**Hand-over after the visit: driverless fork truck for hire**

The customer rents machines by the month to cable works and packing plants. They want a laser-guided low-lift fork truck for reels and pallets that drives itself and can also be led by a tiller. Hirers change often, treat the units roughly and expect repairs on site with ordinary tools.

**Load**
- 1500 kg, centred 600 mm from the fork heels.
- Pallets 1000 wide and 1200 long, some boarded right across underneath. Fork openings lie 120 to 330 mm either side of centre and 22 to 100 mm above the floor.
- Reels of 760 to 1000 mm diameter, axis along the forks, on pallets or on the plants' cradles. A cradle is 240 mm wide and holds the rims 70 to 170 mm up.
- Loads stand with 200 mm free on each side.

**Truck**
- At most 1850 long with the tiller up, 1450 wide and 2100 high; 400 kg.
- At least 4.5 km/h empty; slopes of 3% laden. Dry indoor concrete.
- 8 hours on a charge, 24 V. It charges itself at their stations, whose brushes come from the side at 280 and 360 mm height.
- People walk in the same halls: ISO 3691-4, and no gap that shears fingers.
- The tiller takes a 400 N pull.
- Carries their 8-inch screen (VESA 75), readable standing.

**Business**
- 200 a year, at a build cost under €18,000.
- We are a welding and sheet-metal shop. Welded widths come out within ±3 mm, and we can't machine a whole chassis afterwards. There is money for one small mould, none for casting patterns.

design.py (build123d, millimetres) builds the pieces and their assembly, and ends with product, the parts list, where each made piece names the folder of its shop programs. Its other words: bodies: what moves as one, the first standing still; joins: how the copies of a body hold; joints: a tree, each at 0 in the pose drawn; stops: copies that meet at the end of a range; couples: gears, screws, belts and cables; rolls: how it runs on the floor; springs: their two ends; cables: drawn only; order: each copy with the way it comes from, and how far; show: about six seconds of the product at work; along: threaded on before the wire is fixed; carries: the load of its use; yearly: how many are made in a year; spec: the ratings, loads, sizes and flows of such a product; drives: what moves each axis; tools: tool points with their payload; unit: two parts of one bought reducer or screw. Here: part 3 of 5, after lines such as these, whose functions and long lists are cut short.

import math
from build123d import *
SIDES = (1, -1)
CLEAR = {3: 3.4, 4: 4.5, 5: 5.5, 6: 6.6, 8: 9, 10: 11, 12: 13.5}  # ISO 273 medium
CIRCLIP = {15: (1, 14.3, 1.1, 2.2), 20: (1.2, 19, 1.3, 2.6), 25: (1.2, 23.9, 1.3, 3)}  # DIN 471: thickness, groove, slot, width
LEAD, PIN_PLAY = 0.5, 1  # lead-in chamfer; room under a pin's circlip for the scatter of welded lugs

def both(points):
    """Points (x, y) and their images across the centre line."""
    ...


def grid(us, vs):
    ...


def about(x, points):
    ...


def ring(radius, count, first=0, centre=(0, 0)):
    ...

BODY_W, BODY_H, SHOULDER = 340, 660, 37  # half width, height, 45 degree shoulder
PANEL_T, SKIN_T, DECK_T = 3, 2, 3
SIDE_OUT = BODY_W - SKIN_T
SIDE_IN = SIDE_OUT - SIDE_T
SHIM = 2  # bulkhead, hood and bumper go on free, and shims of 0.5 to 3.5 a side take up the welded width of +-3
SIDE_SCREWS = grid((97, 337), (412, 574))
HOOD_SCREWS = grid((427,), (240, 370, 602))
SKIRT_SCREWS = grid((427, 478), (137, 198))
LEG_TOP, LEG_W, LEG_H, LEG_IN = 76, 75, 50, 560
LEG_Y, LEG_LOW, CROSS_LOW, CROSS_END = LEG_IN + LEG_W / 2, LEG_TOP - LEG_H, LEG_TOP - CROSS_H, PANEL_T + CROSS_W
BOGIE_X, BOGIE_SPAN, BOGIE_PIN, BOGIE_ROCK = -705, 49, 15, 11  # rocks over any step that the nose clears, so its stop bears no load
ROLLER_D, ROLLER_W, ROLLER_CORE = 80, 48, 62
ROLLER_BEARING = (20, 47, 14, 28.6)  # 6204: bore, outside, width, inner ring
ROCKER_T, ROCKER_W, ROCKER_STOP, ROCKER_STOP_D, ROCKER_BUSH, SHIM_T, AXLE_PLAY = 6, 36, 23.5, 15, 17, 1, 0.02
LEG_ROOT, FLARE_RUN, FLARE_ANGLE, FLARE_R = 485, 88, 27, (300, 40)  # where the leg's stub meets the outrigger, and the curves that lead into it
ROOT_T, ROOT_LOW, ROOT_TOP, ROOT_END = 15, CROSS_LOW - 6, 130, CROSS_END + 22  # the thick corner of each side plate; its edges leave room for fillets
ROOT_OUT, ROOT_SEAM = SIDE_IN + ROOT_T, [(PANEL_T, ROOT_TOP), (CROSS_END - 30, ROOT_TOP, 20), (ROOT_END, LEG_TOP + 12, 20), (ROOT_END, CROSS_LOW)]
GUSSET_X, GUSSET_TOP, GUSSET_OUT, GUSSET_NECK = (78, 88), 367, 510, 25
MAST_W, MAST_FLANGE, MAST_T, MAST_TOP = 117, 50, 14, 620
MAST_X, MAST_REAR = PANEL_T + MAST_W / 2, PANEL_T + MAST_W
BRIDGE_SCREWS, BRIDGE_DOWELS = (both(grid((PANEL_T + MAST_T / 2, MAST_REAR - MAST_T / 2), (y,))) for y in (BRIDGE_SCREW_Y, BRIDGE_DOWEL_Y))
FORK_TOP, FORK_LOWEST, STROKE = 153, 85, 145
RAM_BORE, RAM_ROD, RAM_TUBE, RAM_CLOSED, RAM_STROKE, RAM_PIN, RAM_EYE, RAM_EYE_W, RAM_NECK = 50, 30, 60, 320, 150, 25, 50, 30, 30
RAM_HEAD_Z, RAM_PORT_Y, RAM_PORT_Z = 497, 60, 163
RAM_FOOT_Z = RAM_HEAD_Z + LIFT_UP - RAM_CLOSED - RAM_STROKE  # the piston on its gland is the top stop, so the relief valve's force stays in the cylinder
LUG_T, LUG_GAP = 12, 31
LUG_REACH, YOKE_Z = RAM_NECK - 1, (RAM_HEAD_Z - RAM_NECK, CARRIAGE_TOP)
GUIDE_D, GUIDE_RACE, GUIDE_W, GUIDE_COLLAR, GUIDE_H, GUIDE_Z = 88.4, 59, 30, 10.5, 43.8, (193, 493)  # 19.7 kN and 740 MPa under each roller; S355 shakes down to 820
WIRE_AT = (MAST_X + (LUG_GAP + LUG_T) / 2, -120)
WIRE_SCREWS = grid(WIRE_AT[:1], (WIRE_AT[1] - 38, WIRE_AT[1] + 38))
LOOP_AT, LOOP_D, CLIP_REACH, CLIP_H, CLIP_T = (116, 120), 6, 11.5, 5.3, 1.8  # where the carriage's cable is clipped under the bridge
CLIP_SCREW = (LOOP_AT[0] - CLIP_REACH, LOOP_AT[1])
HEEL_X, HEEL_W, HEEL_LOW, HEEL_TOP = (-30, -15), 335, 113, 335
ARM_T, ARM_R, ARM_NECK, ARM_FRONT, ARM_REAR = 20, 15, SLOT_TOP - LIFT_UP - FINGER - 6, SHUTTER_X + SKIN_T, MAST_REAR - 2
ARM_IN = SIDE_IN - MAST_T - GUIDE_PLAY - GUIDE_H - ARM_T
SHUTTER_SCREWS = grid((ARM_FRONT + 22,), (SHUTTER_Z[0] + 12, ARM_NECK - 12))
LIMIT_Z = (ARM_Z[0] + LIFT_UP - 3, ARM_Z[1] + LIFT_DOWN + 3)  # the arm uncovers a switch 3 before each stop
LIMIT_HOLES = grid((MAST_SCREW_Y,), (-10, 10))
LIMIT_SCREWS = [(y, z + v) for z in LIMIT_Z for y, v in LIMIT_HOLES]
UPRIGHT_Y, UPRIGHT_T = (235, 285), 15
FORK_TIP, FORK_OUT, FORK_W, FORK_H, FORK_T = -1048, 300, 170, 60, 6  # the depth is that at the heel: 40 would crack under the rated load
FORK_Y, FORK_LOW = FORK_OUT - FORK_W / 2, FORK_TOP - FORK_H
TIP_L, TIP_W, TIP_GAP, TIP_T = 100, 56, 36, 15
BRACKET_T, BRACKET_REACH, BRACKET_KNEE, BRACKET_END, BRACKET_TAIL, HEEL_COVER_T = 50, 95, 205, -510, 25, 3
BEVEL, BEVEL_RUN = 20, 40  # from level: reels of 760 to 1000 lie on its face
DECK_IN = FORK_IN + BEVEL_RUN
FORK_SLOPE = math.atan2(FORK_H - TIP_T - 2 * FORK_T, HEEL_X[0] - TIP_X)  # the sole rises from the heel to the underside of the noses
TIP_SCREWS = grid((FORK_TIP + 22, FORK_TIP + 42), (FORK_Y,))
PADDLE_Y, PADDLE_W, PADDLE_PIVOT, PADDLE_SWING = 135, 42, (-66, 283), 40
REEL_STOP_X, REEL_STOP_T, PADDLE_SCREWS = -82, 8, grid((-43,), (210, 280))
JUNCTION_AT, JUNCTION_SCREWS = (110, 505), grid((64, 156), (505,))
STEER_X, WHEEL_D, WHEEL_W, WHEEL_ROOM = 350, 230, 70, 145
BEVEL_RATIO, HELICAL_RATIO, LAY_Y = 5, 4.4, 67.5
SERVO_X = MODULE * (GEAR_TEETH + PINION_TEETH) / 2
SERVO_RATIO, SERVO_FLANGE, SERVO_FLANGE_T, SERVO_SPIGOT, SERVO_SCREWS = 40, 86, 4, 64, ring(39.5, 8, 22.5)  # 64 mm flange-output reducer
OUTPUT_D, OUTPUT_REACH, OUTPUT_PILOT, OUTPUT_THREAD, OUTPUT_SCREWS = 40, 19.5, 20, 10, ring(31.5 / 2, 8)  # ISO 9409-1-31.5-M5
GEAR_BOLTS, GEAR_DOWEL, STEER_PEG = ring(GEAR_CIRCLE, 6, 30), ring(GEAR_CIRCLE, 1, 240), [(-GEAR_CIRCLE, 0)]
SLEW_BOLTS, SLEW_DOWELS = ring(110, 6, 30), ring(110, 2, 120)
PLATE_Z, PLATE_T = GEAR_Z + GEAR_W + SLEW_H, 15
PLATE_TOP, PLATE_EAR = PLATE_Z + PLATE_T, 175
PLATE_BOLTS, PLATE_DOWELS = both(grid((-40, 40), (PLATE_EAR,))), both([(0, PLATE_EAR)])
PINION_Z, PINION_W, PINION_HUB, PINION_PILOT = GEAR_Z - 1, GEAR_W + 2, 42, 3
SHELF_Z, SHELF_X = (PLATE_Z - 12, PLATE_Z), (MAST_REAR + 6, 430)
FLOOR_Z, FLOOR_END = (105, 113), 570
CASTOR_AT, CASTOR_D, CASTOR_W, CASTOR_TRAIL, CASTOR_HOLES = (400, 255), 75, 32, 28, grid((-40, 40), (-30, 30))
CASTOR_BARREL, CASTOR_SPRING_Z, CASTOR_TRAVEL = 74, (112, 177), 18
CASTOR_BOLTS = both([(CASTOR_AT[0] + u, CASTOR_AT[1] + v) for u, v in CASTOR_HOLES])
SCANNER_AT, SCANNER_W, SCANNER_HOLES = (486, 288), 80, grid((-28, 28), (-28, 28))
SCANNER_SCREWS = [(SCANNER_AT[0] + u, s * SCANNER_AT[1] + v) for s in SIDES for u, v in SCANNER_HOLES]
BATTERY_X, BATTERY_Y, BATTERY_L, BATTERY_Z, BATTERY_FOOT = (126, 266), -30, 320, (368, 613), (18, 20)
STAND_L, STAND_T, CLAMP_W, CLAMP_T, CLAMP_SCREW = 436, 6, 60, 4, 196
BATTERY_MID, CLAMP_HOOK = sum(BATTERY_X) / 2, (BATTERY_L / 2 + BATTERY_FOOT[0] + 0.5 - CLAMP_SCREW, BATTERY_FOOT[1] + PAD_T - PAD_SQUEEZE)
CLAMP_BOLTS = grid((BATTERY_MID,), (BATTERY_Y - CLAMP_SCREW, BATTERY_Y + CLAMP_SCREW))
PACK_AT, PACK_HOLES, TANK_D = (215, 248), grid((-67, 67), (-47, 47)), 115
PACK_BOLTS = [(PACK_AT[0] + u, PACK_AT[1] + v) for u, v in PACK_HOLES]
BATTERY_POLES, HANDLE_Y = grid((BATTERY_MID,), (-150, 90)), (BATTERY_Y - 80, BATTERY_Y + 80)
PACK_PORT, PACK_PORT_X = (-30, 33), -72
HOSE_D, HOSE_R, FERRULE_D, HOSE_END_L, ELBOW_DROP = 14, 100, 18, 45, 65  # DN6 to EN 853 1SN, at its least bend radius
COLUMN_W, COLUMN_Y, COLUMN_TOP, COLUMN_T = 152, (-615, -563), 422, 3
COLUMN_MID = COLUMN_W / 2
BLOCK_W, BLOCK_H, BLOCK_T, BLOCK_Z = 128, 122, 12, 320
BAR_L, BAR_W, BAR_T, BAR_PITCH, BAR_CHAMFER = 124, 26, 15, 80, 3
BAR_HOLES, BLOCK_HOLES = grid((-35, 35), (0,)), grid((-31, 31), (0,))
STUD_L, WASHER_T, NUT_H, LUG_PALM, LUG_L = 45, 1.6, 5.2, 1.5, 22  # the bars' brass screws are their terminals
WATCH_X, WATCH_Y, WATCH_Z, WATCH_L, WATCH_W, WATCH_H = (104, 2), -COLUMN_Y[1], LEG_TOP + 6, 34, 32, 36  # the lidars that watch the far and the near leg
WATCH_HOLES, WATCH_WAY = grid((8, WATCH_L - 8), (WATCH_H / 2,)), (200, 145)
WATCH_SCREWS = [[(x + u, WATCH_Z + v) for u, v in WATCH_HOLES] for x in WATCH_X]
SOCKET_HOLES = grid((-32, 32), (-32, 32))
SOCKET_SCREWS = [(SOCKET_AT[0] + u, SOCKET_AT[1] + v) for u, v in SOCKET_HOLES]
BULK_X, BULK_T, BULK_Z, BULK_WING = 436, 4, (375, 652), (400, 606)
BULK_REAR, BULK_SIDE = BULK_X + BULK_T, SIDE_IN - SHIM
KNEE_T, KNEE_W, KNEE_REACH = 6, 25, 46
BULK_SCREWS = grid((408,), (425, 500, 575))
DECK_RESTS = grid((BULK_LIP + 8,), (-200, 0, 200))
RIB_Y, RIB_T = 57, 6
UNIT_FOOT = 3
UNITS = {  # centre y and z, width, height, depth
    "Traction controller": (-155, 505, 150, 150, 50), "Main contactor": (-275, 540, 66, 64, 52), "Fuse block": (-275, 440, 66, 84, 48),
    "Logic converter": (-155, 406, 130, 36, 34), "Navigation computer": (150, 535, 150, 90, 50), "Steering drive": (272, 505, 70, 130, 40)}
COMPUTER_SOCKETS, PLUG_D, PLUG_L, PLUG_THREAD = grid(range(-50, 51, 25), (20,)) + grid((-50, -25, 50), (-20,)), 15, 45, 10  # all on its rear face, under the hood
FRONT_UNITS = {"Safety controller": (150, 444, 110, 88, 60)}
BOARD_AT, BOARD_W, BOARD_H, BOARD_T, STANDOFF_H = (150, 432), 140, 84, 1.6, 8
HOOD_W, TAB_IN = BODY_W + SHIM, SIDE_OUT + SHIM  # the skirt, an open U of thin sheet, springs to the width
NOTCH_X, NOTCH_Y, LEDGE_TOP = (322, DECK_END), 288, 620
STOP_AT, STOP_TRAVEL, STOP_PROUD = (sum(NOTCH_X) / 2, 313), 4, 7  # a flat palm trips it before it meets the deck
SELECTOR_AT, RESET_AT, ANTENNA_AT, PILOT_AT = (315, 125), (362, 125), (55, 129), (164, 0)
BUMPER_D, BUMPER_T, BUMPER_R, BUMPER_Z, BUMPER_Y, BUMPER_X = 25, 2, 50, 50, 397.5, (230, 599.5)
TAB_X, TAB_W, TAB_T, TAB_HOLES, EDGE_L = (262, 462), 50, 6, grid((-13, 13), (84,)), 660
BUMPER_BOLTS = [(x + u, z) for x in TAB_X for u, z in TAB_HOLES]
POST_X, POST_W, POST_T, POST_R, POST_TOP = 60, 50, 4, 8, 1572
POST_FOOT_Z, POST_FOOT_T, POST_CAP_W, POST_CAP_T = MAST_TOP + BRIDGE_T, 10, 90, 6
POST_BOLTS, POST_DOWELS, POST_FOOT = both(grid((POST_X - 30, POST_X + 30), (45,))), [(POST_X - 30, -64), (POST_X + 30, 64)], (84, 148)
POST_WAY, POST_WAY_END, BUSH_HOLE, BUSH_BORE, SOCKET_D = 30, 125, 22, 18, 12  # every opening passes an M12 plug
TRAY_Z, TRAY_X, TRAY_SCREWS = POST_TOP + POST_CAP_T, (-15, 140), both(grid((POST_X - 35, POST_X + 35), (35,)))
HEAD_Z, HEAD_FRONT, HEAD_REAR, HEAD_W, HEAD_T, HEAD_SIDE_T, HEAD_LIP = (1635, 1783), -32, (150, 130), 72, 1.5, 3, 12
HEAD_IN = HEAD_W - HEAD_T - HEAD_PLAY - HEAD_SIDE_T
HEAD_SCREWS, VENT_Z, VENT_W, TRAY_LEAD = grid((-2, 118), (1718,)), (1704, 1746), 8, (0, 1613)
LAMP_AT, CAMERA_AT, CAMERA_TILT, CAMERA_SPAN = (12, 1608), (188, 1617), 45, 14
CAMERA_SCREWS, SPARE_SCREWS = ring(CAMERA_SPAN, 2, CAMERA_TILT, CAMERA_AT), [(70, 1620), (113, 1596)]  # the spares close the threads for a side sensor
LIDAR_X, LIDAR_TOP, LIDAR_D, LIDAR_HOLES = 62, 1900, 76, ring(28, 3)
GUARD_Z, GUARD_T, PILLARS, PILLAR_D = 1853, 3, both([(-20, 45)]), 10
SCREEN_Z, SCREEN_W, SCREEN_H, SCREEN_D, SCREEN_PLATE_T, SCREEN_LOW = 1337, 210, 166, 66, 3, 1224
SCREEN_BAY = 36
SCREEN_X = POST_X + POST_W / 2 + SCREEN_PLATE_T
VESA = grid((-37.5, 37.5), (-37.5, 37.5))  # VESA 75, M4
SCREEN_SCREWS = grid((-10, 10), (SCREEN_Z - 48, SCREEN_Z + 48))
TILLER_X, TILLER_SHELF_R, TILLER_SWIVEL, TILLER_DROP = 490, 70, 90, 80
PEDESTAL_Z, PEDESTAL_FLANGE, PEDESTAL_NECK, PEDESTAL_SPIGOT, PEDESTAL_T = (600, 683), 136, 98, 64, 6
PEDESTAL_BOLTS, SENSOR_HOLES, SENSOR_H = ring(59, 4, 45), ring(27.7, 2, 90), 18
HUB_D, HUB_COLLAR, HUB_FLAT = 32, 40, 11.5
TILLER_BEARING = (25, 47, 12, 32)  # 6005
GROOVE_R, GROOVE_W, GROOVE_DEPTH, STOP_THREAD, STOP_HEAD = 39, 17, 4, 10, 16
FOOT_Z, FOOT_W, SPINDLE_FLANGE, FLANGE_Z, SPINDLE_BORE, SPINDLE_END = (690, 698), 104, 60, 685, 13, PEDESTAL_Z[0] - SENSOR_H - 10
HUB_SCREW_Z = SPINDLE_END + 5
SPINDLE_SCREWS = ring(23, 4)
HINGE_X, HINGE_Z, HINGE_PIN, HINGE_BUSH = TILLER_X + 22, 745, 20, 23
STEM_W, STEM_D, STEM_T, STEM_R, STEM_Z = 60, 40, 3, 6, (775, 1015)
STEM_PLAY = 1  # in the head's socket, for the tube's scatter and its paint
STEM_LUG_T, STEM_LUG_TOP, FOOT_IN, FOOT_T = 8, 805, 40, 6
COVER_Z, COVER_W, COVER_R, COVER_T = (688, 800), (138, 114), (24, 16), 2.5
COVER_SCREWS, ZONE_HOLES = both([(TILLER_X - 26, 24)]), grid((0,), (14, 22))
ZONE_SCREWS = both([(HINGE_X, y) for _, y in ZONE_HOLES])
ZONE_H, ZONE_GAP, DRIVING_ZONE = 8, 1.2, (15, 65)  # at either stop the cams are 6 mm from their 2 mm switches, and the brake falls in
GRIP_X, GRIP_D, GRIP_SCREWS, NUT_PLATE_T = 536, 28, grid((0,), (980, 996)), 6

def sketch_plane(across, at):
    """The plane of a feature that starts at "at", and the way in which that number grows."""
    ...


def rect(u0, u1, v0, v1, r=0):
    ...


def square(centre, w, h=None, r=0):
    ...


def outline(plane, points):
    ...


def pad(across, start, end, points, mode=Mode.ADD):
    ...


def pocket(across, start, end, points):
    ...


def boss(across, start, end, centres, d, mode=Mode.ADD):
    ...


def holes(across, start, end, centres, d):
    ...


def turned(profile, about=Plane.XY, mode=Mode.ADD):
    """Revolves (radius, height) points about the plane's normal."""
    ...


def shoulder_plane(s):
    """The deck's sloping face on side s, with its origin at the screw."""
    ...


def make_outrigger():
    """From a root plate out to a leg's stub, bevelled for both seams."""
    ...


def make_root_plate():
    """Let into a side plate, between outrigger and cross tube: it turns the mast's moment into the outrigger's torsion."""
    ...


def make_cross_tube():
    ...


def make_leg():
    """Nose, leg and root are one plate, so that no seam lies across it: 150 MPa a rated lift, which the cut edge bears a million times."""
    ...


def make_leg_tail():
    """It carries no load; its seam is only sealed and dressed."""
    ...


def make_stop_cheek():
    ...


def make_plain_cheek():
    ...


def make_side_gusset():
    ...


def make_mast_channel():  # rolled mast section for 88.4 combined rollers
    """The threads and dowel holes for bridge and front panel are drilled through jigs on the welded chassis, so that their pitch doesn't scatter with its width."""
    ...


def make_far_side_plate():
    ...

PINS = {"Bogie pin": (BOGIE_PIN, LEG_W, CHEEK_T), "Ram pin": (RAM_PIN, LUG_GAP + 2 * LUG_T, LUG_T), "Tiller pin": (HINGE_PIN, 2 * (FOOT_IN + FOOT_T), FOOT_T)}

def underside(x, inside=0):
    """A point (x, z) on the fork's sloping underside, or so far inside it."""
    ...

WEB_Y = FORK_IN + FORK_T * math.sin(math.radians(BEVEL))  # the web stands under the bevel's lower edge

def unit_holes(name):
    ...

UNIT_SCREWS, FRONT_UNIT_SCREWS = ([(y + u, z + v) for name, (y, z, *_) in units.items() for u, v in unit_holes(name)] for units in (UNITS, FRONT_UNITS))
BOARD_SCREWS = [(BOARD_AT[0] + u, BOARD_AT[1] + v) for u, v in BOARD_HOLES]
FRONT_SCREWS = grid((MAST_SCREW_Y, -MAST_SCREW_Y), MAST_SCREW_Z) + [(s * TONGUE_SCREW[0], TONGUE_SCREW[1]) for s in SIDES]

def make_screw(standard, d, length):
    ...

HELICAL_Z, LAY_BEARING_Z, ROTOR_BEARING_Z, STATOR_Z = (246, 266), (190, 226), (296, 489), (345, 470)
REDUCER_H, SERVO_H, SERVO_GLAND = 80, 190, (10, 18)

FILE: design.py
def make_reducer_case():
    r = OUTPUT_D / 2 + 0.05
    with BuildPart() as case:
        turned([(0, -7), (SERVO_SPIGOT / 2 - 0.02, -7), (SERVO_SPIGOT / 2 - 0.02, 0), (SERVO_FLANGE / 2, 0), (SERVO_FLANGE / 2, SERVO_FLANGE_T), (31, SERVO_FLANGE_T), (31, REDUCER_H - 16), (0, REDUCER_H - 16)])
        pad("z", REDUCER_H - 16, REDUCER_H, square((0, 0), 60, r=4))
        turned([(0, -7), (r, -7), (r, 10), (24, 10), (24, 56), (10.05, 56), (10.05, REDUCER_H), (0, REDUCER_H)], mode=Mode.SUBTRACT)
        holes("z", 0, SERVO_FLANGE_T, SERVO_SCREWS, CLEAR[4])
    return case.part


def make_reducer_shaft():
    z, r, pilot = -OUTPUT_REACH, OUTPUT_D / 2, OUTPUT_PILOT / 2
    with BuildPart() as shaft:
        turned([(0, z + PINION_PILOT + 1), (pilot, z + PINION_PILOT + 1), (pilot, z), (r, z), (r, 10.1), (23, 10.1), (23, 45), (0, 45)])
        holes("z", z, z + OUTPUT_THREAD, OUTPUT_SCREWS, 5)
    return shaft.part


def make_servo_stator():
    with BuildPart() as stator:
        pad("z", REDUCER_H, SERVO_H - 26, square((0, 0), 60, r=9))
        boss("z", SERVO_H - 26, SERVO_H, [(0, 0)], 56)
        boss("z", SERVO_H, SERVO_H + 5, [SERVO_GLAND], 12)
        pad("z", SERVO_H - 60, SERVO_H - 32, rect(28, 44, -9, 9, 2))
        turned([(0, REDUCER_H), (7.05, REDUCER_H), (7.05, REDUCER_H + 12), (15.5, REDUCER_H + 12), (15.5, SERVO_H - 34), (4.05, SERVO_H - 34), (4.05, SERVO_H - 10), (0, SERVO_H - 10)], mode=Mode.SUBTRACT)
    return stator.part


def make_servo_rotor():
    with BuildPart() as rotor:
        turned([(0, 45.5), (10, 45.5), (10, REDUCER_H - 0.1), (7, REDUCER_H - 0.1), (7, REDUCER_H + 12.1), (15, REDUCER_H + 12.1), (15, SERVO_H - 36), (4, SERVO_H - 36), (4, SERVO_H - 12), (0, SERVO_H - 12)])
    return rotor.part


# Hydraulics
RAM_BASE, RAM_PISTON, RAM_GLAND = 22, 40, 36
PORT_THREAD, PORT_NUT = 14, 10  # M14 x 1.5 adapters with the 24 degree cone of ISO 8434-1, size 8L


def ram_eye(way, play):
    boss("x", -RAM_EYE_W / 2, RAM_EYE_W / 2, [(0, 0)], RAM_EYE)
    pad("x", -RAM_EYE_W / 2, RAM_EYE_W / 2, rect(-15, 15, 0, way * (RAM_NECK + 1)))
    holes("x", -RAM_EYE_W / 2, RAM_EYE_W / 2, [(0, 0)], RAM_PIN + play)

def make_ram_barrel():
    top, port = RAM_NECK + RAM_BASE + RAM_PISTON + RAM_STROKE + RAM_GLAND, [(0, RAM_PORT_Z - RAM_FOOT_Z)]
    with BuildPart() as barrel:
        turned([(0, RAM_NECK), (RAM_TUBE / 2, RAM_NECK, 2), (RAM_TUBE / 2, top, 2), (0, top)])
        boss("y", 20, 42, port, 25)  # G3/8, with the hose-burst valve in it
        pad("y", 42, RAM_PORT_Y - 12, ring(12.7, 6, 0, port[0]))
        boss("y", RAM_PORT_Y - 12, RAM_PORT_Y, port, PORT_THREAD)
        turned([(0, RAM_NECK + RAM_BASE), (RAM_BORE / 2, RAM_NECK + RAM_BASE), (RAM_BORE / 2, top - RAM_GLAND), (RAM_ROD / 2 + 0.05, top - RAM_GLAND), (RAM_ROD / 2 + 0.05, top), (0, top)], mode=Mode.SUBTRACT)
        holes("y", 0, RAM_PORT_Y, port, 6)
        ram_eye(1, 0.1)
    return barrel.part


def make_ram_rod():
    tail = RAM_NECK + RAM_BASE - RAM_CLOSED
    with BuildPart() as rod:
        turned([(0, tail), (RAM_BORE / 2 - 0.05, tail), (RAM_BORE / 2 - 0.05, tail + RAM_PISTON), (RAM_ROD / 2, tail + RAM_PISTON), (RAM_ROD / 2, -RAM_NECK - 10), (27, -RAM_NECK - 10), (27, -RAM_NECK), (0, -RAM_NECK)])
        ram_eye(-1, 0.8)  # the collar pushes under the yokes; the pin only keeps the rod with them
    return rod.part


def make_pack_manifold():
    with BuildPart() as manifold:
        pad("z", 0, 8, square((0, 0), 150, 112, 6))
        pad("z", 8, 58, square((0, 0), 100, r=3))
        holes("z", 0, 8, PACK_HOLES, CLEAR[8])
        pad("x", -50, PACK_PORT_X + 12, ring(12.7, 6, 0, PACK_PORT))  # pressure port, G3/8
        boss("x", PACK_PORT_X + 12, PACK_PORT_X, [PACK_PORT], PORT_THREAD)
        holes("x", -40, PACK_PORT_X, [PACK_PORT], 6)
        boss("x", 50, 96, [(0, 34)], 34)  # lowering valve's coil
        pad("x", -50, -64, ring(10, 6, 0, (20, 33)))  # relief valve
    return manifold.part


def make_pack_motor():
    with BuildPart() as motor:
        turned([(0, 58), (49, 58), (56, 66), (56, 196), (53, 198), (53, 220, 8), (0, 220)])
        boss("z", 120, 178, [(72, 0)], 40)  # start solenoid
        boss("z", 178, 192, [(74, 0)], 12)
        boss("z", 220, 234, [(0, -25)], 12)
    return motor.part


def make_pack_tank():
    with BuildPart() as tank:
        turned([(0, -165), (TANK_D / 2, -165, 14), (TANK_D / 2, 0), (TANK_D / 2 - 3, 0), (TANK_D / 2 - 3, -162, 11), (0, -162)])
    return tank.part


def union_nut():
    """z = 0 is the end of the adapter that it grips."""
    pad("z", -PORT_NUT, 6, ring(17 / math.sqrt(3), 6))
    holes("z", -PORT_NUT, 0, [(0, 0)], PORT_THREAD)


def make_hose_end():
    with BuildPart() as end:
        union_nut()
        turned([(0, 6), (4.5, 6), (4.5, 15), (FERRULE_D / 2, 15, 2), (FERRULE_D / 2, HOSE_END_L), (0, HOSE_END_L)])
        holes("z", 0, HOSE_END_L, [(0, 0)], 5)
    return end.part


def make_hose_elbow():
    """Reaches the ram's plane, and turns down there."""
    reach = PACK_AT[0] + PACK_PORT_X - MAST_X
    with BuildPart() as elbow:
        union_nut()
        boss("y", ELBOW_DROP - 30, ELBOW_DROP, [(0, reach)], FERRULE_D)
        for d, mode in ((9, Mode.ADD), (5, Mode.SUBTRACT)):
            with BuildLine(Plane.YZ) as path:
                FilletPolyline((0, 0), (0, reach), (ELBOW_DROP, reach), radius=20)
            with BuildSketch():
                Circle(d / 2)
            sweep(path=path.line, mode=mode)
    return elbow.part


# Battery and controls
def make_battery():
    (low, top), end, (reach, high) = BATTERY_Z, BATTERY_Y - BATTERY_L / 2, BATTERY_FOOT
    with BuildPart() as battery:
        pad("z", low, top, rect(*BATTERY_X, end, end + BATTERY_L, 5))
        pad("z", low, low + high + 8, rect(BATTERY_X[0] + 10, BATTERY_X[1] - 10, end - reach, end + BATTERY_L + reach))
        for y in (end - reach, end + BATTERY_L):  # seats of the clamps
            pocket("z", low + high, low + high + 8, square((BATTERY_MID, y + reach / 2), CLAMP_W + 1.5, reach))
        for y in HANDLE_Y:
            pad("y", y - 7, y + 7, rect(BATTERY_MID - 52, BATTERY_MID + 52, top - 12, top + 32, 12))
            pocket("y", y - 7, y + 7, rect(BATTERY_MID - 45, BATTERY_MID + 45, top, top + 25, 5))
        boss("z", top, top + 5, BATTERY_POLES, 28)
        boss("z", top, top + 18, BATTERY_POLES, 12)
        pad("y", end, end - 12, rect(BATTERY_MID - 45, BATTERY_MID + 45, 420, 450, 4))  # charging inlets
        pad("y", end + BATTERY_L, end + BATTERY_L + 10, square((BATTERY_MID, 580), 20, r=4))  # CAN
    return battery.part


def unit_body(name, fins=0):
    """A controller on its foot, with z out of the bulkhead; gives its width, height and depth."""
    _, _, w, h, depth = (UNITS | FRONT_UNITS)[name]
    pad("z", 0, UNIT_FOOT, square((0, 0), w, h, 3))
    holes("z", 0, UNIT_FOOT, unit_holes(name), CLEAR[4])
    pad("z", UNIT_FOOT, depth, square((0, 0), w - 24, h, 4))
    for k in range(fins):
        pocket("z", depth - 6, depth, square(((k - (fins - 1) / 2) * 10, 0), 5, h))
    return w, h, depth


def make_traction_controller():
    with BuildPart() as unit:
        _, h, depth = unit_body("Traction controller")
        boss("z", depth, depth + 22, grid(range(-48, 49, 24), (h / 2 - 30,)), 14)  # B+, B-, U, V, W
        pad("z", depth, depth + 16, square((0, -30), 70, 24, 3))
    return unit.part


def make_main_contactor():
    with BuildPart() as unit:
        _, _, depth = unit_body("Main contactor")
        boss("z", depth, depth + 16, grid((0,), (-18, 18)), 13)
    return unit.part


def make_fuse_block():
    with BuildPart() as unit:
        _, _, depth = unit_body("Fuse block")
        boss("z", depth, depth + 16, grid((8,), (-26, 26)), 13)
        pad("z", depth, depth + 7, square((8, 0), 16, 52))
        for v in (-14, 14):
            pad("z", depth, depth + 9, square((-12, v), 6, 19))
    return unit.part


def make_safety_controller():
    with BuildPart() as unit:
        w, h, depth = unit_body("Safety controller")
        pad("y", -h / 2 - 6, h / 2 + 6, rect(14 - w / 2, w / 2 - 14, 8, depth - 12, 2))  # coded plug-in terminal blocks above and below
    return unit.part


def make_logic_converter():
    with BuildPart() as unit:
        unit_body("Logic converter", 9)
    return unit.part


def make_steering_drive():
    with BuildPart() as unit:
        _, h, depth = unit_body("Steering drive", 3)
        boss("y", h / 2, h / 2 + PLUG_THREAD + 1, [(0, depth / 2)], SOCKET_D)
    return unit.part


def make_navigation_computer():
    with BuildPart() as unit:
        w, h, depth = unit_body("Navigation computer")
        for s in SIDES:
            for z in range(10, depth - 8, 8):  # fins
                pocket("z", z, z + 4, rect(s * (w / 2 - 18), s * w / 2, -h / 2, h / 2))
        boss("z", depth, depth + PLUG_THREAD + 1, COMPUTER_SOCKETS, SOCKET_D)
    return unit.part


def make_round_plug():
    """z = 0 is the end of the socket that its knurled nut grips."""
    r, top = PLUG_D / 2, PLUG_L - PLUG_THREAD
    with BuildPart() as plug:
        turned([(SOCKET_D / 2, -PLUG_THREAD), (r, -PLUG_THREAD), (r, 3), (r - 1.5, 3), (r - 1, 6), (r - 1, top - 13), (4, top), (0, top), (0, 0), (SOCKET_D / 2, 0)])
    return plug.part


# Sensors
def make_scanner():
    with BuildPart() as scanner:
        pad("z", 0, 40, square((0, 0), SCANNER_W, r=14))
        turned([(0, 40), (29, 40), (34, 74), (34, 84, 4), (0, 84)])
        holes("z", 0, 11, SCANNER_HOLES, 4)
    return scanner.part


def make_leg_lidar():
    """Looks along a leg and out to its side, through the band in its round nose."""
    r = WATCH_W / 2
    with BuildPart() as lidar:
        turned([(0, 0), (r, 0), (r, 20), (r - 2, 20), (r - 2, WATCH_H - 4), (r, WATCH_H - 4), (r, WATCH_H, 2), (0, WATCH_H)])
        pad("z", 0, WATCH_H, rect(0, WATCH_L, -r, r))
        holes("y", -r, r, WATCH_HOLES, 4)
    return lidar.part


def make_height_encoder():
    x, y = WIRE_AT
    with BuildPart() as encoder:
        pad("z", LEG_TOP, LEG_TOP + 4, square(WIRE_AT, 44, 90, 4))
        pad("x", x - 22, x + 22, rect(y - 28, y + 28, LEG_TOP + 2, LEG_TOP + 60, 6))
        boss("z", LEG_TOP + 60, LEG_TOP + 70, [WIRE_AT], 10)
        boss("x", x + 22, x + 40, [(y, LEG_TOP + 32)], 38)
        holes("z", LEG_TOP, LEG_TOP + 4, WIRE_SCREWS, CLEAR[5])
    return encoder.part


def make_limit_switch():
    with BuildPart() as switch:
        pad("x", MAST_REAR, MAST_REAR + 12, rect(ARM_IN, SIDE_IN - 1, -15, 15, 2))
        holes("x", MAST_REAR, MAST_REAR + 12, LIMIT_HOLES, CLEAR[4])
    return switch.part


def make_junction_box():
    with BuildPart() as box:
        pad("x", 0, 4, square(JUNCTION_AT, 104, 36, 4))
        pad("x", 4, 20, square(JUNCTION_AT, 78, 36, 4))
        holes("x", 0, 4, JUNCTION_SCREWS, CLEAR[4])
    return box.part


def make_tip_sensor():
    top = FORK_TOP - FORK_T
    with BuildPart() as sensor:
        pad("z", top - 11, top, rect(FORK_TIP + 15, FORK_TIP + 49, -10, 10, 2))
        holes("z", top - 11, top, [(x, 0) for x, _ in TIP_SCREWS], CLEAR[3])
    return sensor.part


def make_paddle_switch():
    x, (px, pz), y = HEEL_X[0], PADDLE_PIVOT, PADDLE_W / 2
    with BuildPart() as switch:
        pad("y", -y, y, [(x, 192), (x, pz + 14), (px - 12, pz + 14, 5), (px - 12, 240), (px + 8, 192, 4)])
        pocket("y", -17, 17, [(px + 11, 310), (px + 11, 250), (px + 16, 180), (px - 20, 180), (px - 20, 310)])
        boss("y", -y, y, [PADDLE_PIVOT], 8)
        holes("y", -y, y, PADDLE_SCREWS, 6)
    return switch.part


def make_paddle():
    """Stands ahead of the heel brackets, which stop a pallet or a large reel; a small one meets the reel stops 5 degrees before the paddle bottoms."""
    px, pz = PADDLE_PIVOT
    with BuildPart() as paddle:
        pad("y", -16.5, 16.5, [(px + 3, pz), (px - 7, pz + 6), (px - 76, 205, 8), (px - 66, 171), (px - 61, 172), (px - 69, 204, 4)])
        boss("y", -16.5, 16.5, [PADDLE_PIVOT], 19)
        holes("y", -16.5, 16.5, [PADDLE_PIVOT], 8.1)
    return paddle.part


def make_swivel_sensor():
    top, bore = PEDESTAL_Z[0], HUB_D / 2 + 0.1
    with BuildPart() as sensor:
        turned([(bore, top - SENSOR_H), (PEDESTAL_SPIGOT / 2, top - SENSOR_H), (PEDESTAL_SPIGOT / 2, top), (22, top), (22, top - 5), (bore, top - 5)])
        holes("z", top - SENSOR_H, top, SENSOR_HOLES, CLEAR[4])
    return sensor.part


def make_swivel_hub():
    """The sensor's rotor, with its magnet ring; it turns with the spindle."""
    bore, r, low, lip = TILLER_BEARING[0] / 2, HUB_D / 2, PEDESTAL_Z[0] - SENSOR_H - 0.5, PEDESTAL_Z[0] - 4.5
    with BuildPart() as hub:
        turned([(bore, SPINDLE_END), (HUB_COLLAR / 2, SPINDLE_END), (HUB_COLLAR / 2, low), (r, low), (r, lip), (r + 2, lip), (r + 2, lip + 2), (bore + LEAD, lip + 2), (bore, lip + 2 - LEAD)])
        holes("x", 0, HUB_COLLAR / 2, [(0, HUB_SCREW_Z)], 4)
    return hub.part


def make_zone_switch():
    """About the hinge; it senses upward at its outer end, under a stem lug."""
    z = (FOOT_Z[1], FOOT_Z[1] + ZONE_H)
    with BuildPart() as switch:
        pad("z", *z, rect(-ZONE_H / 2, ZONE_H / 2, 10, STEM_W / 2 + STEM_LUG_T, 1))
        holes("z", *z, ZONE_HOLES, CLEAR[3])
    return switch.part


LIDAR_BANDS = (HEAD_Z[1], 1832, 1864)


def make_lidar_base():
    low, top, _ = LIDAR_BANDS
    with BuildPart() as base:
        turned([(0, low), (LIDAR_D / 2 - 2, low), (LIDAR_D / 2 - 2, top - 16), (LIDAR_D / 2 + 3, top - 10), (LIDAR_D / 2 + 3, top, 3), (0, top)])
        boss("z", low, low - 12, [(0, 0)], SOCKET_D)
        holes("z", low, low + 9, LIDAR_HOLES, 4)
    return base.part


def make_lidar_window():
    with BuildPart() as window:
        boss("z", *LIDAR_BANDS[1:], [(0, 0)], 62)
    return window.part


def make_lidar_cap():
    with BuildPart() as cap:
        turned([(0, LIDAR_BANDS[2]), (31, LIDAR_BANDS[2]), (29, LIDAR_TOP, 12), (0, LIDAR_TOP)])
    return cap.part


CAMERA = Pos(CAMERA_AT[0], 0, CAMERA_AT[1]) * Rot(0, CAMERA_TILT, 0)


def make_camera():
    """Looks along its x."""
    with BuildPart() as camera:
        pad("y", -HEAD_IN, HEAD_IN, square((0, 0), 36, 72, 6))
        boss(Plane(CAMERA.inverse() * Plane.YZ.location), TRAY_X[1] + 10, TRAY_X[1] + 27, [TRAY_LEAD], SOCKET_D)  # in line with the tray's bush
        holes("x", 16, 18, grid((-40, 0, 40), (0,)), 22)
        for s in SIDES:
            holes("y", s * HEAD_IN, s * (HEAD_IN - 11), grid((0,), (-CAMERA_SPAN, CAMERA_SPAN)), 5)
    return camera.part


def make_screen_case():
    with BuildPart() as case:
        pad("x", 0, SCREEN_D, square((0, 0), SCREEN_W, SCREEN_H, 5))
        pocket("x", SCREEN_D - 2, SCREEN_D, square((0, 0), SCREEN_W - 30, SCREEN_H - 30))
        pocket("x", 0, SCREEN_BAY, square((0, 0), 40, 130, 6))
        boss("x", SCREEN_BAY - 10, SCREEN_BAY, [(0, 0)], SOCKET_D)
        holes("x", 0, 10, VESA, 4)
    return case.part


def make_screen_glass():
    with BuildPart() as glass:
        pad("x", SCREEN_D - 2, SCREEN_D - 0.5, square((0, 0), SCREEN_W - 33, SCREEN_H - 33))
    return glass.part


def make_safety_edge():
    x = BUMPER_X[1]
    with BuildPart() as edge:
        pad("y", -EDGE_L / 2, EDGE_L / 2, [(x + 6, BUMPER_Z - 10), (x + 21, BUMPER_Z - 10, 7), (x + 21, BUMPER_Z + 10, 7), (x + 6, BUMPER_Z + 10)])
        holes("y", -EDGE_L / 2, EDGE_L / 2, [(x, BUMPER_Z)], BUMPER_D)
    return edge.part


# Panel devices: the front part has z = 0 on the panel's face, the rear part on its back
def make_operator(kind):
    d = 12 if kind in ("pilot", "antenna") else 22
    front = {"stop": [(15, 0), (15, 11, 1), (0, 11)], "key": [(15, 0), (15, 6, 2), (0, 6)], "selector": [(15, 0), (15, 10, 2), (0, 10)], "button": [(15, 0), (15, 8, 1), (12, 8), (12, 11, 1), (0, 11)],
             "isolator": [(22, 0), (20, 8, 2), (0, 8)], "lamp": [(18, 0), (18, 22, 9), (0, 22)], "pilot": [(8, 0), (8, 7, 4), (0, 7)], "antenna": [(10, 0), (7, 18, 4), (0, 18)]}[kind]
    with BuildPart() as operator:
        turned([(0, -13), (d / 2, -13), (d / 2, 0), *front])
        if kind == "isolator":
            turned([(0, 8), (4.05, 8), (4.05, 0), (6.1, 0), (6.1, -3.2), (0, -3.2)], mode=Mode.SUBTRACT)
        if kind == "stop":
            turned([(0, 11), (9.05, 11), (9.05, 7), (10.05, 7), (10.05, 5 - STOP_TRAVEL), (0, 5 - STOP_TRAVEL)], mode=Mode.SUBTRACT)
        if kind in ("key", "selector"):
            pad("y", -2.5, 2.5, rect(-11, 11, 2, 20 if kind == "key" else 28, 4))
    return operator.part


def make_stop_head():
    top = BODY_H + STOP_PROUD - LEDGE_TOP
    with BuildPart() as head:
        turned([(0, 5), (10, 5), (10, 7), (9, 7), (9, top - 22), (20, top - 22, 1.5), (20, top, 9), (0, top)])
    return head.part


def make_isolator_lever():
    with BuildPart() as lever:
        turned([(0, -3.1), (6, -3.1), (6, -0.1), (4, -0.1), (4, 8), (12, 8), (12, 26), (0, 26)])
        pad("z", 14, 26, [(0, -9), (0, 9), (-43, 6, 4), (-43, -6, 4)])
    return lever.part


def make_contacts():
    with BuildPart() as contacts:
        boss("z", -12, 0, [(0, 0)], 29)
        pad("z", -44, -12, square((0, 0), 38, 29, 2))
        holes("z", -11.5, 0, [(0, 0)], 22)
    return contacts.part


def make_isolator_body():
    with BuildPart() as body:
        boss("z", -12, 0, [(0, 0)], 32)
        boss("z", -44, -12, [(0, 0)], 54)
        boss("z", -60, -44, grid((0,), (-15, 15)), 13)
        holes("z", -11.5, 0, [(0, 0)], 22)
    return body.part


def make_panel_nut():
    with BuildPart() as nut:
        pad("z", -4, 0, ring(15 / math.sqrt(3), 6))
        holes("z", -4, 0, [(0, 0)], 12)
    return nut.part


def make_charge_socket():
    with BuildPart() as socket:
        pad("z", 0, 3, square((0, 0), 76, r=4))
        pad("z", -36, 0, square((0, 0), 54, r=3))
        pocket("z", -16, 3, square((0, 0), 48, r=3))
        holes("z", -28, -16, grid((-9, 9), (0,)), 9)
        holes("z", 0, 3, SOCKET_HOLES, CLEAR[4])
    return socket.part


# Tiller head
HEAD_ROWS = [(972, 484, 541, 37, 12), (995, 481, 546, 46, 16), (1055, 470, 556, 56, 26), (1130, 472, 560, 48, 22), (1190, 473, 562, 48, 22), (1226, 479, 555, 44, 22), (1242, 494, 540, 30, 18)]  # z, front, back, half width, corner
WING_X, WING = (498, 556), [(24, 984), (138, 1022, 50), (172, 1064, 14), (24, 1142)]
BUTTERFLY_Y, BUTTERFLY_Z, DISPLAY_X, DISPLAY_Z = (52, 84), 1172, 474, 1133
BELLY = rect(528, 570, 1198, 1250)  # the end of the head, toward the operator
KEYPAD_AT, KEYPAD_TILT = (104, 1068), 28
GRIP_PATH, GRIP_R = [(BUTTERFLY_Y[1], 1166), (140, 1166), (208, 1134), (166, 1026), (56, 992)], 45


def tiller_wings():
    with BuildPart() as wings:
        pad("x", *WING_X, WING + [(-p[0], *p[1:]) for p in WING[::-1]])
        fillet(wings.edges().group_by(Axis.X)[0] + wings.edges().group_by(Axis.X)[-1], 10)
    return wings.part


def head_loft():
    loft([outline(Plane.XY.offset(z), rect(x0, x1, -w, w, r)).face() for z, x0, x1, w, r in HEAD_ROWS])


def make_belly_button():
    with BuildPart() as button:
        head_loft()
        pad("y", -BUTTERFLY_Y[1], BUTTERFLY_Y[1], BELLY, Mode.INTERSECT)
    return button.part


def make_tiller_head():
    mouth, centre = HEAD_ROWS[0][0], (HINGE_X - STEM_PLAY / 2, 0)  # the screws draw the stem against the socket's rear wall
    socket = lambda lead: square(centre, STEM_D + STEM_PLAY + 2 * lead, STEM_W + STEM_PLAY + 2 * lead, STEM_R + lead)
    with BuildPart() as head:
        head_loft()
        pocket("y", -BUTTERFLY_Y[1], BUTTERFLY_Y[1], BELLY)
        add(tiller_wings())
        boss("y", -BUTTERFLY_Y[0], BUTTERFLY_Y[0], [(GRIP_X, BUTTERFLY_Z)], 44)
        pocket("z", mouth - 1, STEM_Z[1], socket(0))
        loft([outline(Plane.XY.offset(mouth + 1 - lead), socket(lead)).face() for lead in (2, 0)], ruled=True, mode=Mode.SUBTRACT)
        pocket("x", DISPLAY_X - 12, DISPLAY_X, square((0, DISPLAY_Z), 54, 40, 4))
        holes("x", HINGE_X, WING_X[1] + 9, GRIP_SCREWS, CLEAR[6])
        holes("x", HINGE_X + STEM_D / 2 + 7, WING_X[1] + 9, GRIP_SCREWS, 12)
    return head.part


def make_tiller_grip(s):
    with BuildPart() as grip:
        with BuildLine(Plane.YZ.offset(GRIP_X)) as path:
            FilletPolyline([(s * y, z) for y, z in GRIP_PATH], radius=GRIP_R)
        with BuildSketch(Plane((GRIP_X, s * GRIP_PATH[0][0], GRIP_PATH[0][1]), z_dir=(0, s, 0))):
            Circle(GRIP_D / 2)
        sweep(path=path.line)
        add(tiller_wings(), mode=Mode.SUBTRACT)
    return grip.part


def make_butterfly():
    half = (BUTTERFLY_Y[1] - BUTTERFLY_Y[0]) / 2
    with BuildPart() as butterfly:
        boss("y", -half, half, [(0, 0)], 50)
        pad("y", -half, half, [(0, 16), (-46, 32, 4), (-50, 20, 4), (-12, -14), (4, -40, 4), (16, -36, 4), (14, 0)])
    return butterfly.part


def make_keypad():
    with BuildPart() as keypad:
        pad("x", -1, 0, square((0, 0), 76, 30, 4))
        for y in (-25, 0, 25):
            pad("x", -4, -1, square((y, 0), 18, 26, 4))
    return keypad.part


def make_display():
    with BuildPart() as display:
        pad("x", DISPLAY_X - 2, DISPLAY_X, square((0, DISPLAY_Z), 54, 40, 4))
    return display.part


# Places
def seats(across, at, points, way=1):
    """Places on a face, with z along the axis (way 1) or against it."""
    plane, normal = sketch_plane(across, at)
    return [Plane(plane.from_local_coords(p), plane.x_dir, Vector(normal) * way).location for p in points]


def flanks(y, points):
    """Places on the far and on the near flank, with z outward."""
    return [at for s in SIDES for at in seats("y", s * y, points, s)]


def turned_over(z):
    """A level plate on the far side, and the same plate turned over on the near side."""
    return [Pos(0, 0, z), Pos(0, 0, z) * Rot(180, 0, 0)]


def turned_round(x, y=0, z=0):
    return [Pos(x, y, z), Pos(x, -y, z) * Rot(0, 0, 180)]


def across_y(y, t=0):
    """A plate that is drawn from y = 0 to t, with its inner face at y on each side."""
    return [Pos(0, y, 0), Pos(0, -y - t, 0)]


def under_pin(name, at):
    d, grip, _ = PINS[name]
    return at * Pos(0, 0, -grip - PIN_PLAY - 0.05 - CIRCLIP[d][0])


HERE, DRIVE = Location(), Pos(STEER_X, 0, 0)
SERVO, PACK, TILLER = Pos(STEER_X + SERVO_X, 0, PLATE_TOP), Pos(*PACK_AT, SHELF_Z[1]), Pos(TILLER_X, 0, 0)
BLOCK = seats("y", COLUMN_Y[0], [(COLUMN_MID, BLOCK_Z)], -1)[0]
TERMINALS = [BLOCK * at for s in SIDES for at in seats("z", 0, [(u, s * BAR_PITCH / 2) for u, _ in BAR_HOLES], -1)]
ON_BULKHEAD = {name: seats("x", x, [units[name][:2]], way)[0] for units, x, way in ((UNITS, BULK_REAR, 1), (FRONT_UNITS, BULK_X, -1)) for name in units}
BOGIES = [seats("y", s * LEG_Y, [(BOGIE_X, ROLLER_D / 2)], -1)[0] for s in SIDES]
BOGIE_PINS = flanks(LEG_IN + LEG_W, [(BOGIE_X, ROLLER_D / 2)])
ROLLERS = [bogie * Pos(u * BOGIE_SPAN, 0, 0) for bogie in BOGIES for u in (-1, 1)]
CASTORS = [Pos(*p) for p in both([CASTOR_AT])]
GUIDES = flanks(ARM_IN + ARM_T, grid((MAST_X,), GUIDE_Z))
LUGS = [Pos(MAST_X - LUG_GAP / 2 - LUG_T, 0, 0), Pos(MAST_X + LUG_GAP / 2, 0, 0)]
RAM_PINS = seats("x", MAST_X - LUG_GAP / 2 - LUG_T, grid((0,), (RAM_FOOT_Z, RAM_HEAD_Z)), -1)
TILLER_PIN = seats("y", -FOOT_IN - FOOT_T, [(HINGE_X, HINGE_Z)], -1)[0]
PADDLES, FORKS = across_y(PADDLE_Y), across_y(FORK_Y)
SOLE = Pos(HEEL_X[0], 0, underside(HEEL_X[0], FORK_T)[1]) * Rot(0, math.degrees(FORK_SLOPE), 0) * Pos(-HEEL_X[0], 0, 0)
BEVEL_AT = (DECK_IN - FORK_T / 2 * math.sin(math.radians(BEVEL)), FORK_TOP - FORK_T + FORK_T / 2 * math.cos(math.radians(BEVEL)))
REEL_STOP_Y = (PADDLE_Y - (PADDLE_W + REEL_STOP_T) / 2, PADDLE_Y + (PADDLE_W + REEL_STOP_T) / 2 + 1)  # the switch is screwed to the inner one
SOCKETS = {"Navigation computer": seats("z", UNITS["Navigation computer"][4] + PLUG_THREAD + 1, COMPUTER_SOCKETS),
           "Steering drive": seats("y", UNITS["Steering drive"][3] / 2 + PLUG_THREAD + 1, [(0, UNITS["Steering drive"][4] / 2)])}
on_deck = lambda p, down=0: Pos(*p, BODY_H - down)
on_panel = lambda p, down=0: seats("y", down - BODY_W, [p], -1)[0]

PLACES = {
    "Outrigger": [HERE, Pos(0, -ROOT_OUT - LEG_ROOT, 0)], "Root plate": across_y(SIDE_IN, ROOT_T), "Leg": turned_over(LEG_TOP - LEG_H / 2),
    "Leg tail": across_y(LEG_Y), "Stop cheek": across_y(LEG_Y), "Plain cheek": across_y(LEG_Y),
    "Side gusset": turned_round(sum(GUSSET_X) / 2), "Mast channel": turned_round(MAST_X, -SIDE_IN, LEG_TOP)[::-1], "Ram lug": LUGS,
    "Battery clamp": [Pos(*CLAMP_BOLTS[0], BATTERY_Z[0]) * Rot(0, 0, 180), Pos(*CLAMP_BOLTS[1], BATTERY_Z[0])],
    "Contact bar": [BLOCK * Pos(0, s * BAR_PITCH / 2, BLOCK_T) for s in SIDES],
    "Rocker": [bogie * Pos(0, 0, z) for bogie in BOGIES for z in (-ROLLER_W / 2 - SHIM_T - ROCKER_T, ROLLER_W / 2 + SHIM_T)],
    "Roller axle": ROLLERS, "Roller core": ROLLERS, "Roller tread": ROLLERS,
    "Roller inner ring": [at * Pos(0, 0, z) for at in ROLLERS for z in (-ROLLER_W / 2, ROLLER_W / 2 - ROLLER_BEARING[2])],
    "Roller spacer": [at * Pos(0, 0, ROLLER_BEARING[2] - ROLLER_W / 2) for at in ROLLERS],
    "Roller shim": [at * Pos(0, 0, z) for at in ROLLERS for z in (-ROLLER_W / 2 - SHIM_T, ROLLER_W / 2)],
    "Bogie pin": BOGIE_PINS, "Bogie circlip": [under_pin("Bogie pin", at) for at in BOGIE_PINS],
    "Castor plate": CASTORS, "Castor plunger": CASTORS, "Castor spring": [at * Pos(0, 0, CASTOR_SPRING_Z[0]) for at in CASTORS],
    "Castor fork": CASTORS, "Castor wheel": [at * Pos(CASTOR_TRAIL, 0, CASTOR_D / 2) * Rot(90, 0, 0) for at in CASTORS],
    "Scanner": [Pos(*p, FLOOR_Z[1]) for p in both([SCANNER_AT])], "Leg lidar": [Pos(x, s * (WATCH_Y + WATCH_W / 2), WATCH_Z) for x, s in zip(WATCH_X, SIDES)],
    "Carriage arm": across_y(ARM_IN + ARM_T / 2), "Yoke": LUGS, "Upright": [HERE, Pos(0, -sum(UPRIGHT_Y), 0)],
    "Heel bracket": across_y(FORK_OUT - BRACKET_T / 2), "Reel stop": [Pos(0, s * y, 0) for s in SIDES for y in REEL_STOP_Y],
    "Heel cover": [Pos(0, s * y, 0) for s in SIDES for y in (FORK_OUT - BRACKET_T - HEEL_COVER_T / 2, FORK_OUT + HEEL_COVER_T / 2)],
    "Fork deck": turned_over(FORK_TOP - FORK_T / 2), "Fork sole": [SOLE * at for at in turned_over(-FORK_T / 2)], "Fork rail": across_y(FORK_OUT - FORK_T / 2), "Fork web": across_y(WEB_Y + FORK_T / 2),
    "Fork nose": turned_over(FORK_TOP - FORK_T - TIP_T / 2), "Inner nose": turned_over(FORK_TOP - FORK_T - TIP_T / 2),
    "Fork bevel": [Pos(0, s * BEVEL_AT[0], BEVEL_AT[1]) * Rot(90 - s * (90 - BEVEL), 0, 0) for s in SIDES],
    "Guide hub": GUIDES, "Guide cap": GUIDES, "Guide roller": [at * Pos(0, 0, GUIDE_COLLAR) for at in GUIDES],
    "Tip sensor": FORKS, "Paddle switch": PADDLES, "Paddle": PADDLES, "Limit switch": [Pos(0, 0, z) for z in LIMIT_Z],
    "Ram pin": RAM_PINS, "Ram circlip": [under_pin("Ram pin", at) for at in RAM_PINS],
    "Layshaft bearing": [DRIVE * Pos(0, LAY_Y, z) for z in LAY_BEARING_Z], "Rotor bearing": [DRIVE * Pos(0, 0, z) for z in ROTOR_BEARING_Z],
    "Slewing dowel": seats("z", PLATE_TOP - 24, about(STEER_X, SLEW_DOWELS)), "Drive dowel": seats("z", PLATE_TOP - 24, about(STEER_X, PLATE_DOWELS)), "Post dowel": seats("z", MAST_TOP, POST_DOWELS),

    "Bridge dowel": seats("z", POST_FOOT_Z, BRIDGE_DOWELS, -1),
    "Bulkhead rib": across_y(RIB_Y, RIB_T), "Bulkhead shim": across_y(BULK_SIDE, SHIM), "Board standoff": seats("x", BULK_REAR, BOARD_SCREWS),
    "Round plug": [ON_BULKHEAD[name] * at for name, places in SOCKETS.items() for at in places],
    "Bulkhead knee": [Pos(0, s * (BULK_SIDE - BULK_T - KNEE_REACH / 2), BULK_Z[1] - BULK_T - KNEE_REACH / 2) * Rot(-45 * s, 0, 0) for s in SIDES],
    "Tiller inner ring": [TILLER * Pos(0, 0, z) for z in (PEDESTAL_Z[0], PEDESTAL_Z[1] - TILLER_BEARING[2])],
    "Foot cheek": across_y(FOOT_IN, FOOT_T), "Stem lug": [Pos(HINGE_X, 0, HINGE_Z) * at for at in across_y(STEM_W / 2, STEM_LUG_T)],
    "Tiller bush": flanks(STEM_W / 2 + STEM_LUG_T, [(HINGE_X, HINGE_Z)]), "Zone switch": turned_round(HINGE_X),
    "Butterfly": [Pos(GRIP_X, s * sum(BUTTERFLY_Y) / 2, BUTTERFLY_Z) for s in SIDES],
    "Keypad": [Pos(WING_X[0], s * KEYPAD_AT[0], KEYPAD_AT[1]) * Rot(-s * KEYPAD_TILT, 0, 0) for s in SIDES],
    "Stop ledge": turned_round(STOP_AT[0]), "Stop collar": seats("z", LEDGE_TOP, both([STOP_AT])), "Stop contacts": seats("z", LEDGE_TOP - SKIN_T, both([STOP_AT])),
    "Panel nut": [on_deck(p, DECK_T) for p in (ANTENNA_AT, PILOT_AT)],
    "Hood shim": across_y(SIDE_OUT, SHIM), "Tab shim": [Pos(x, 0, 0) * at for x in TAB_X for at in across_y(SIDE_OUT, SHIM)],
    "Bumper tab": [at for x in TAB_X for at in turned_round(x)], "Bumper plug": seats("x", BUMPER_X[0], grid((BUMPER_Y, -BUMPER_Y), (BUMPER_Z,)), -1),
    "Head side": across_y(HEAD_IN, HEAD_SIDE_T), "Head cheek": across_y(HEAD_W - HEAD_T, HEAD_T), "Guard pillar": seats("z", HEAD_Z[1], PILLARS),
    "Cable bush": seats("x", POST_X + POST_W / 2, [(0, SCREEN_Z)]) + seats("x", TRAY_X[1], [TRAY_LEAD]),
    "Bar stud": [at * Pos(0, 0, -BLOCK_T - BAR_T) * Rot(180, 0, 0) for at in TERMINALS], "Bar washer": TERMINALS, "Bar nut": [at * Pos(0, 0, WASHER_T) for at in TERMINALS],
    "Bar lug": [at * Pos(0, 0, WASHER_T + NUT_H) for at in TERMINALS[::2]],
    "Block nut": [BLOCK * at for at in seats("z", -COLUMN_T, BLOCK_HOLES, -1)], "Bulkhead nut": flanks(BULK_T - BULK_SIDE, BULK_SCREWS)[::-1],
    "Socket nut": seats("y", SKIN_T - BODY_W, SOCKET_SCREWS), "Head nut": flanks(-HEAD_IN, HEAD_SCREWS)[::-1], "Deck rest": seats("z", BULK_Z[1], DECK_RESTS, -1),
    "Signal lamp": flanks(HEAD_IN + HEAD_SIDE_T, [LAMP_AT]), "Lamp holder": flanks(HEAD_IN, [LAMP_AT]),
}
PLACES.update({"Rocker bush": PLACES["Rocker"], "Roller outer ring": PLACES["Roller inner ring"], "Tiller outer ring": PLACES["Tiller inner ring"], "Stop head": PLACES["Stop collar"], "Clamp pad": PLACES["Battery clamp"], "Lug nut": [at * Pos(0, 0, LUG_PALM) for at in PLACES["Bar lug"]]})

SCREWS = {  # standard, thread, length, seats; class 8.8 or better. Those on the drive, carriage, bogies and tiller go in with medium threadlocker
    "Front screw": ("ISO7380", 6, 12, seats("x", 0, FRONT_SCREWS, -1)),
    "Bridge screw": ("ISO4762", 6, 20, seats("z", POST_FOOT_Z, BRIDGE_SCREWS)),
    "Post bolt": ("ISO4762", 10, 20, seats("z", POST_FOOT_Z + POST_FOOT_T, POST_BOLTS)),
    "Bogie stop": ("ISO7380", 6, 10, [seats("y", s * LEG_Y + LEG_W / 2, [(BOGIE_X + ROCKER_STOP, ROLLER_D / 2)])[0] for s in SIDES]),
    "Castor bolt": ("ISO4762", 8, 14, seats("z", FLOOR_Z[0] - 5, CASTOR_BOLTS, -1)),
    "Scanner screw": ("ISO4762", 4, 16, seats("z", FLOOR_Z[0], SCANNER_SCREWS, -1)),
    "Leg lidar screw": ("ISO4762", 4, 12, [at for points, s in zip(WATCH_SCREWS, SIDES) for at in seats("y", s * LEG_IN, points, -s)]),
    "Clip screw": ("ISO7380", 5, 10, seats("z", MAST_TOP - CLIP_T, [CLIP_SCREW], -1)),
    "Encoder screw": ("ISO4762", 5, 10, seats("z", LEG_TOP + 4, WIRE_SCREWS)),
    "Wire screw": ("ISO7380", 4, 8, seats("z", YOKE_Z[0], [WIRE_AT], -1)),
    "Limit screw": ("ISO4762", 4, 20, seats("x", MAST_REAR + 12, LIMIT_SCREWS)),
    "Paddle screw": ("ISO7380", 6, 20, flanks(REEL_STOP_T / 2 - REEL_STOP_Y[0], PADDLE_SCREWS)[::-1]),
    "Shutter screw": ("ISO7380", 5, 12, flanks(SKIN_T - ARM_IN, SHUTTER_SCREWS)[::-1]),
    "Tip screw": ("ISO4762", 3, 16, seats("z", FORK_TOP - FORK_T - 11, both(TIP_SCREWS), -1)),
    "Junction screw": ("ISO4762", 4, 12, seats("x", MAST_X + LUG_GAP / 2 + LUG_T + 4, JUNCTION_SCREWS)),
    "Gear bolt": ("ISO4762", 8, 50, seats("z", PLATE_Z - 9.5, about(STEER_X, GEAR_BOLTS))),
    "Slewing bolt": ("ISO4762", 8, 30, seats("z", PLATE_TOP, about(STEER_X, SLEW_BOLTS))),
    "Steering stop": ("ISO4762", STOP_THREAD, 20, seats("z", PLATE_Z - 1, about(STEER_X, STEER_PEG))),
    "Servo screw": ("ISO4762", 4, 16, seats("z", PLATE_TOP + SERVO_FLANGE_T, about(STEER_X + SERVO_X, SERVO_SCREWS))),
    "Pinion screw": ("ISO4762", 5, 50, seats("z", PINION_Z, about(STEER_X + SERVO_X, OUTPUT_SCREWS), -1)),
    "Drive bolt": ("ISO4762", 12, 30, seats("z", PLATE_TOP, about(STEER_X, PLATE_BOLTS))),
    "Pack bolt": ("ISO4762", 8, 20, seats("z", SHELF_Z[1] + 8, PACK_BOLTS)),
    "Clamp bolt": ("ISO4762", 6, 10, seats("z", BATTERY_Z[0] + CLAMP_T, CLAMP_BOLTS)),
    "Block screw": ("ISO7380", 6, 20, [BLOCK * at for at in seats("z", BLOCK_T, BLOCK_HOLES)]),
    "Bulkhead screw": ("ISO10642", 6, 20, flanks(SIDE_OUT, BULK_SCREWS)),
    "Unit screw": ("ISO4762", 4, 8, seats("x", BULK_REAR + UNIT_FOOT, UNIT_SCREWS)),
    "Safety screw": ("ISO4762", 4, 8, seats("x", BULK_X - UNIT_FOOT, FRONT_UNIT_SCREWS, -1)),
    "Board screw": ("ISO7380", 3, 6, seats("x", BULK_REAR + STANDOFF_H + BOARD_T, BOARD_SCREWS)),
    "Pedestal bolt": ("ISO4762", 6, 16, seats("z", BODY_H + PEDESTAL_T, about(TILLER_X, PEDESTAL_BOLTS))),
    "Spindle screw": ("ISO10642", 5, 12, seats("z", FLANGE_Z, about(TILLER_X, SPINDLE_SCREWS), -1)),
    "Swivel stop": ("ISO4762", STOP_THREAD, 10, seats("z", FOOT_Z[0], [(TILLER_X - GROOVE_R, 0)], -1)),
    "Sensor screw": ("ISO4762", 4, 25, seats("z", PEDESTAL_Z[0] - SENSOR_H, about(TILLER_X, SENSOR_HOLES), -1)),
    "Zone screw": ("ISO4762", 3, 12, seats("z", FOOT_Z[1] + ZONE_H, ZONE_SCREWS)),
    "Cover screw": ("ISO7380", 4, 8, seats("z", COVER_Z[1], COVER_SCREWS)),
    "Grip screw": ("ISO7380", 6, 16, seats("x", HINGE_X + STEM_D / 2 + 7, GRIP_SCREWS)),
    "Panel screw": ("ISO7380", 6, 8, flanks(BODY_W, SIDE_SCREWS)),
    "Hood screw": ("ISO7380", 6, 10, flanks(HOOD_W, HOOD_SCREWS)),
    "Skirt screw": ("ISO7380", 6, 8, flanks(BODY_W, SKIRT_SCREWS)),
    "Deck screw": ("ISO7380", 6, 10, [shoulder_plane(s).location for s in SIDES]),
    "Bumper bolt": ("ISO7380", 6, 16, flanks(TAB_IN + TAB_T, BUMPER_BOLTS)),
    "Socket screw": ("ISO7380", 4, 8, [on_panel(p, -3) for p in SOCKET_SCREWS]),
    "Tray screw": ("ISO7380", 6, 8, seats("z", TRAY_Z + SKIN_T, TRAY_SCREWS)),
    "Head screw": ("ISO7380", 5, 8, flanks(HEAD_W, HEAD_SCREWS)),
    "Camera screw": ("ISO7380", 5, 12, flanks(HEAD_IN + HEAD_SIDE_T, CAMERA_SCREWS)),
    "Spare screw": ("ISO7380", 5, 6, flanks(HEAD_IN + HEAD_SIDE_T, SPARE_SCREWS)),
    "Lidar screw": ("ISO7380", 4, 8, seats("z", HEAD_Z[1] - HEAD_T, about(LIDAR_X, LIDAR_HOLES) + PILLARS, -1)),
    "Guard screw": ("ISO7380", 4, 10, seats("z", GUARD_Z + GUARD_T, PILLARS)),
    "Bracket screw": ("ISO7380", 4, 8, seats("x", SCREEN_X, SCREEN_SCREWS)),
    "Screen screw": ("ISO7380", 4, 10, seats("x", SCREEN_X - SCREEN_PLATE_T, [(u, SCREEN_Z + v) for u, v in VESA], -1)),
}
PLACES.update({name: row[3] for name, row in SCREWS.items()})


def placed(name, piece=None):
    """The copies of a piece, or of the screws of that name."""
    piece = make_screw(*SCREWS[name][:3]) if piece is None else piece
    return [at * piece for at in PLACES[name]]


if __name__ == "__main__":
    assembly = Compound(children=[
        HERE * make_cross_tube(),  # Cross tube-1
        *placed("Outrigger", make_outrigger()),  # Outrigger
        *placed("Root plate", make_root_plate()),  # Root plate
        *placed("Leg", make_leg()),  # Leg
        *placed("Leg tail", make_leg_tail()),  # Leg tail
        *placed("Stop cheek", make_stop_cheek()),  # Stop cheek
        *placed("Plain cheek", make_plain_cheek()),  # Plain cheek
        *placed("Side gusset", make_side_gusset()),  # Side gusset
        *placed("Mast channel", make_mast_channel()),  # Mast channel
        HERE * make_far_side_plate(),  # Far side plate-1
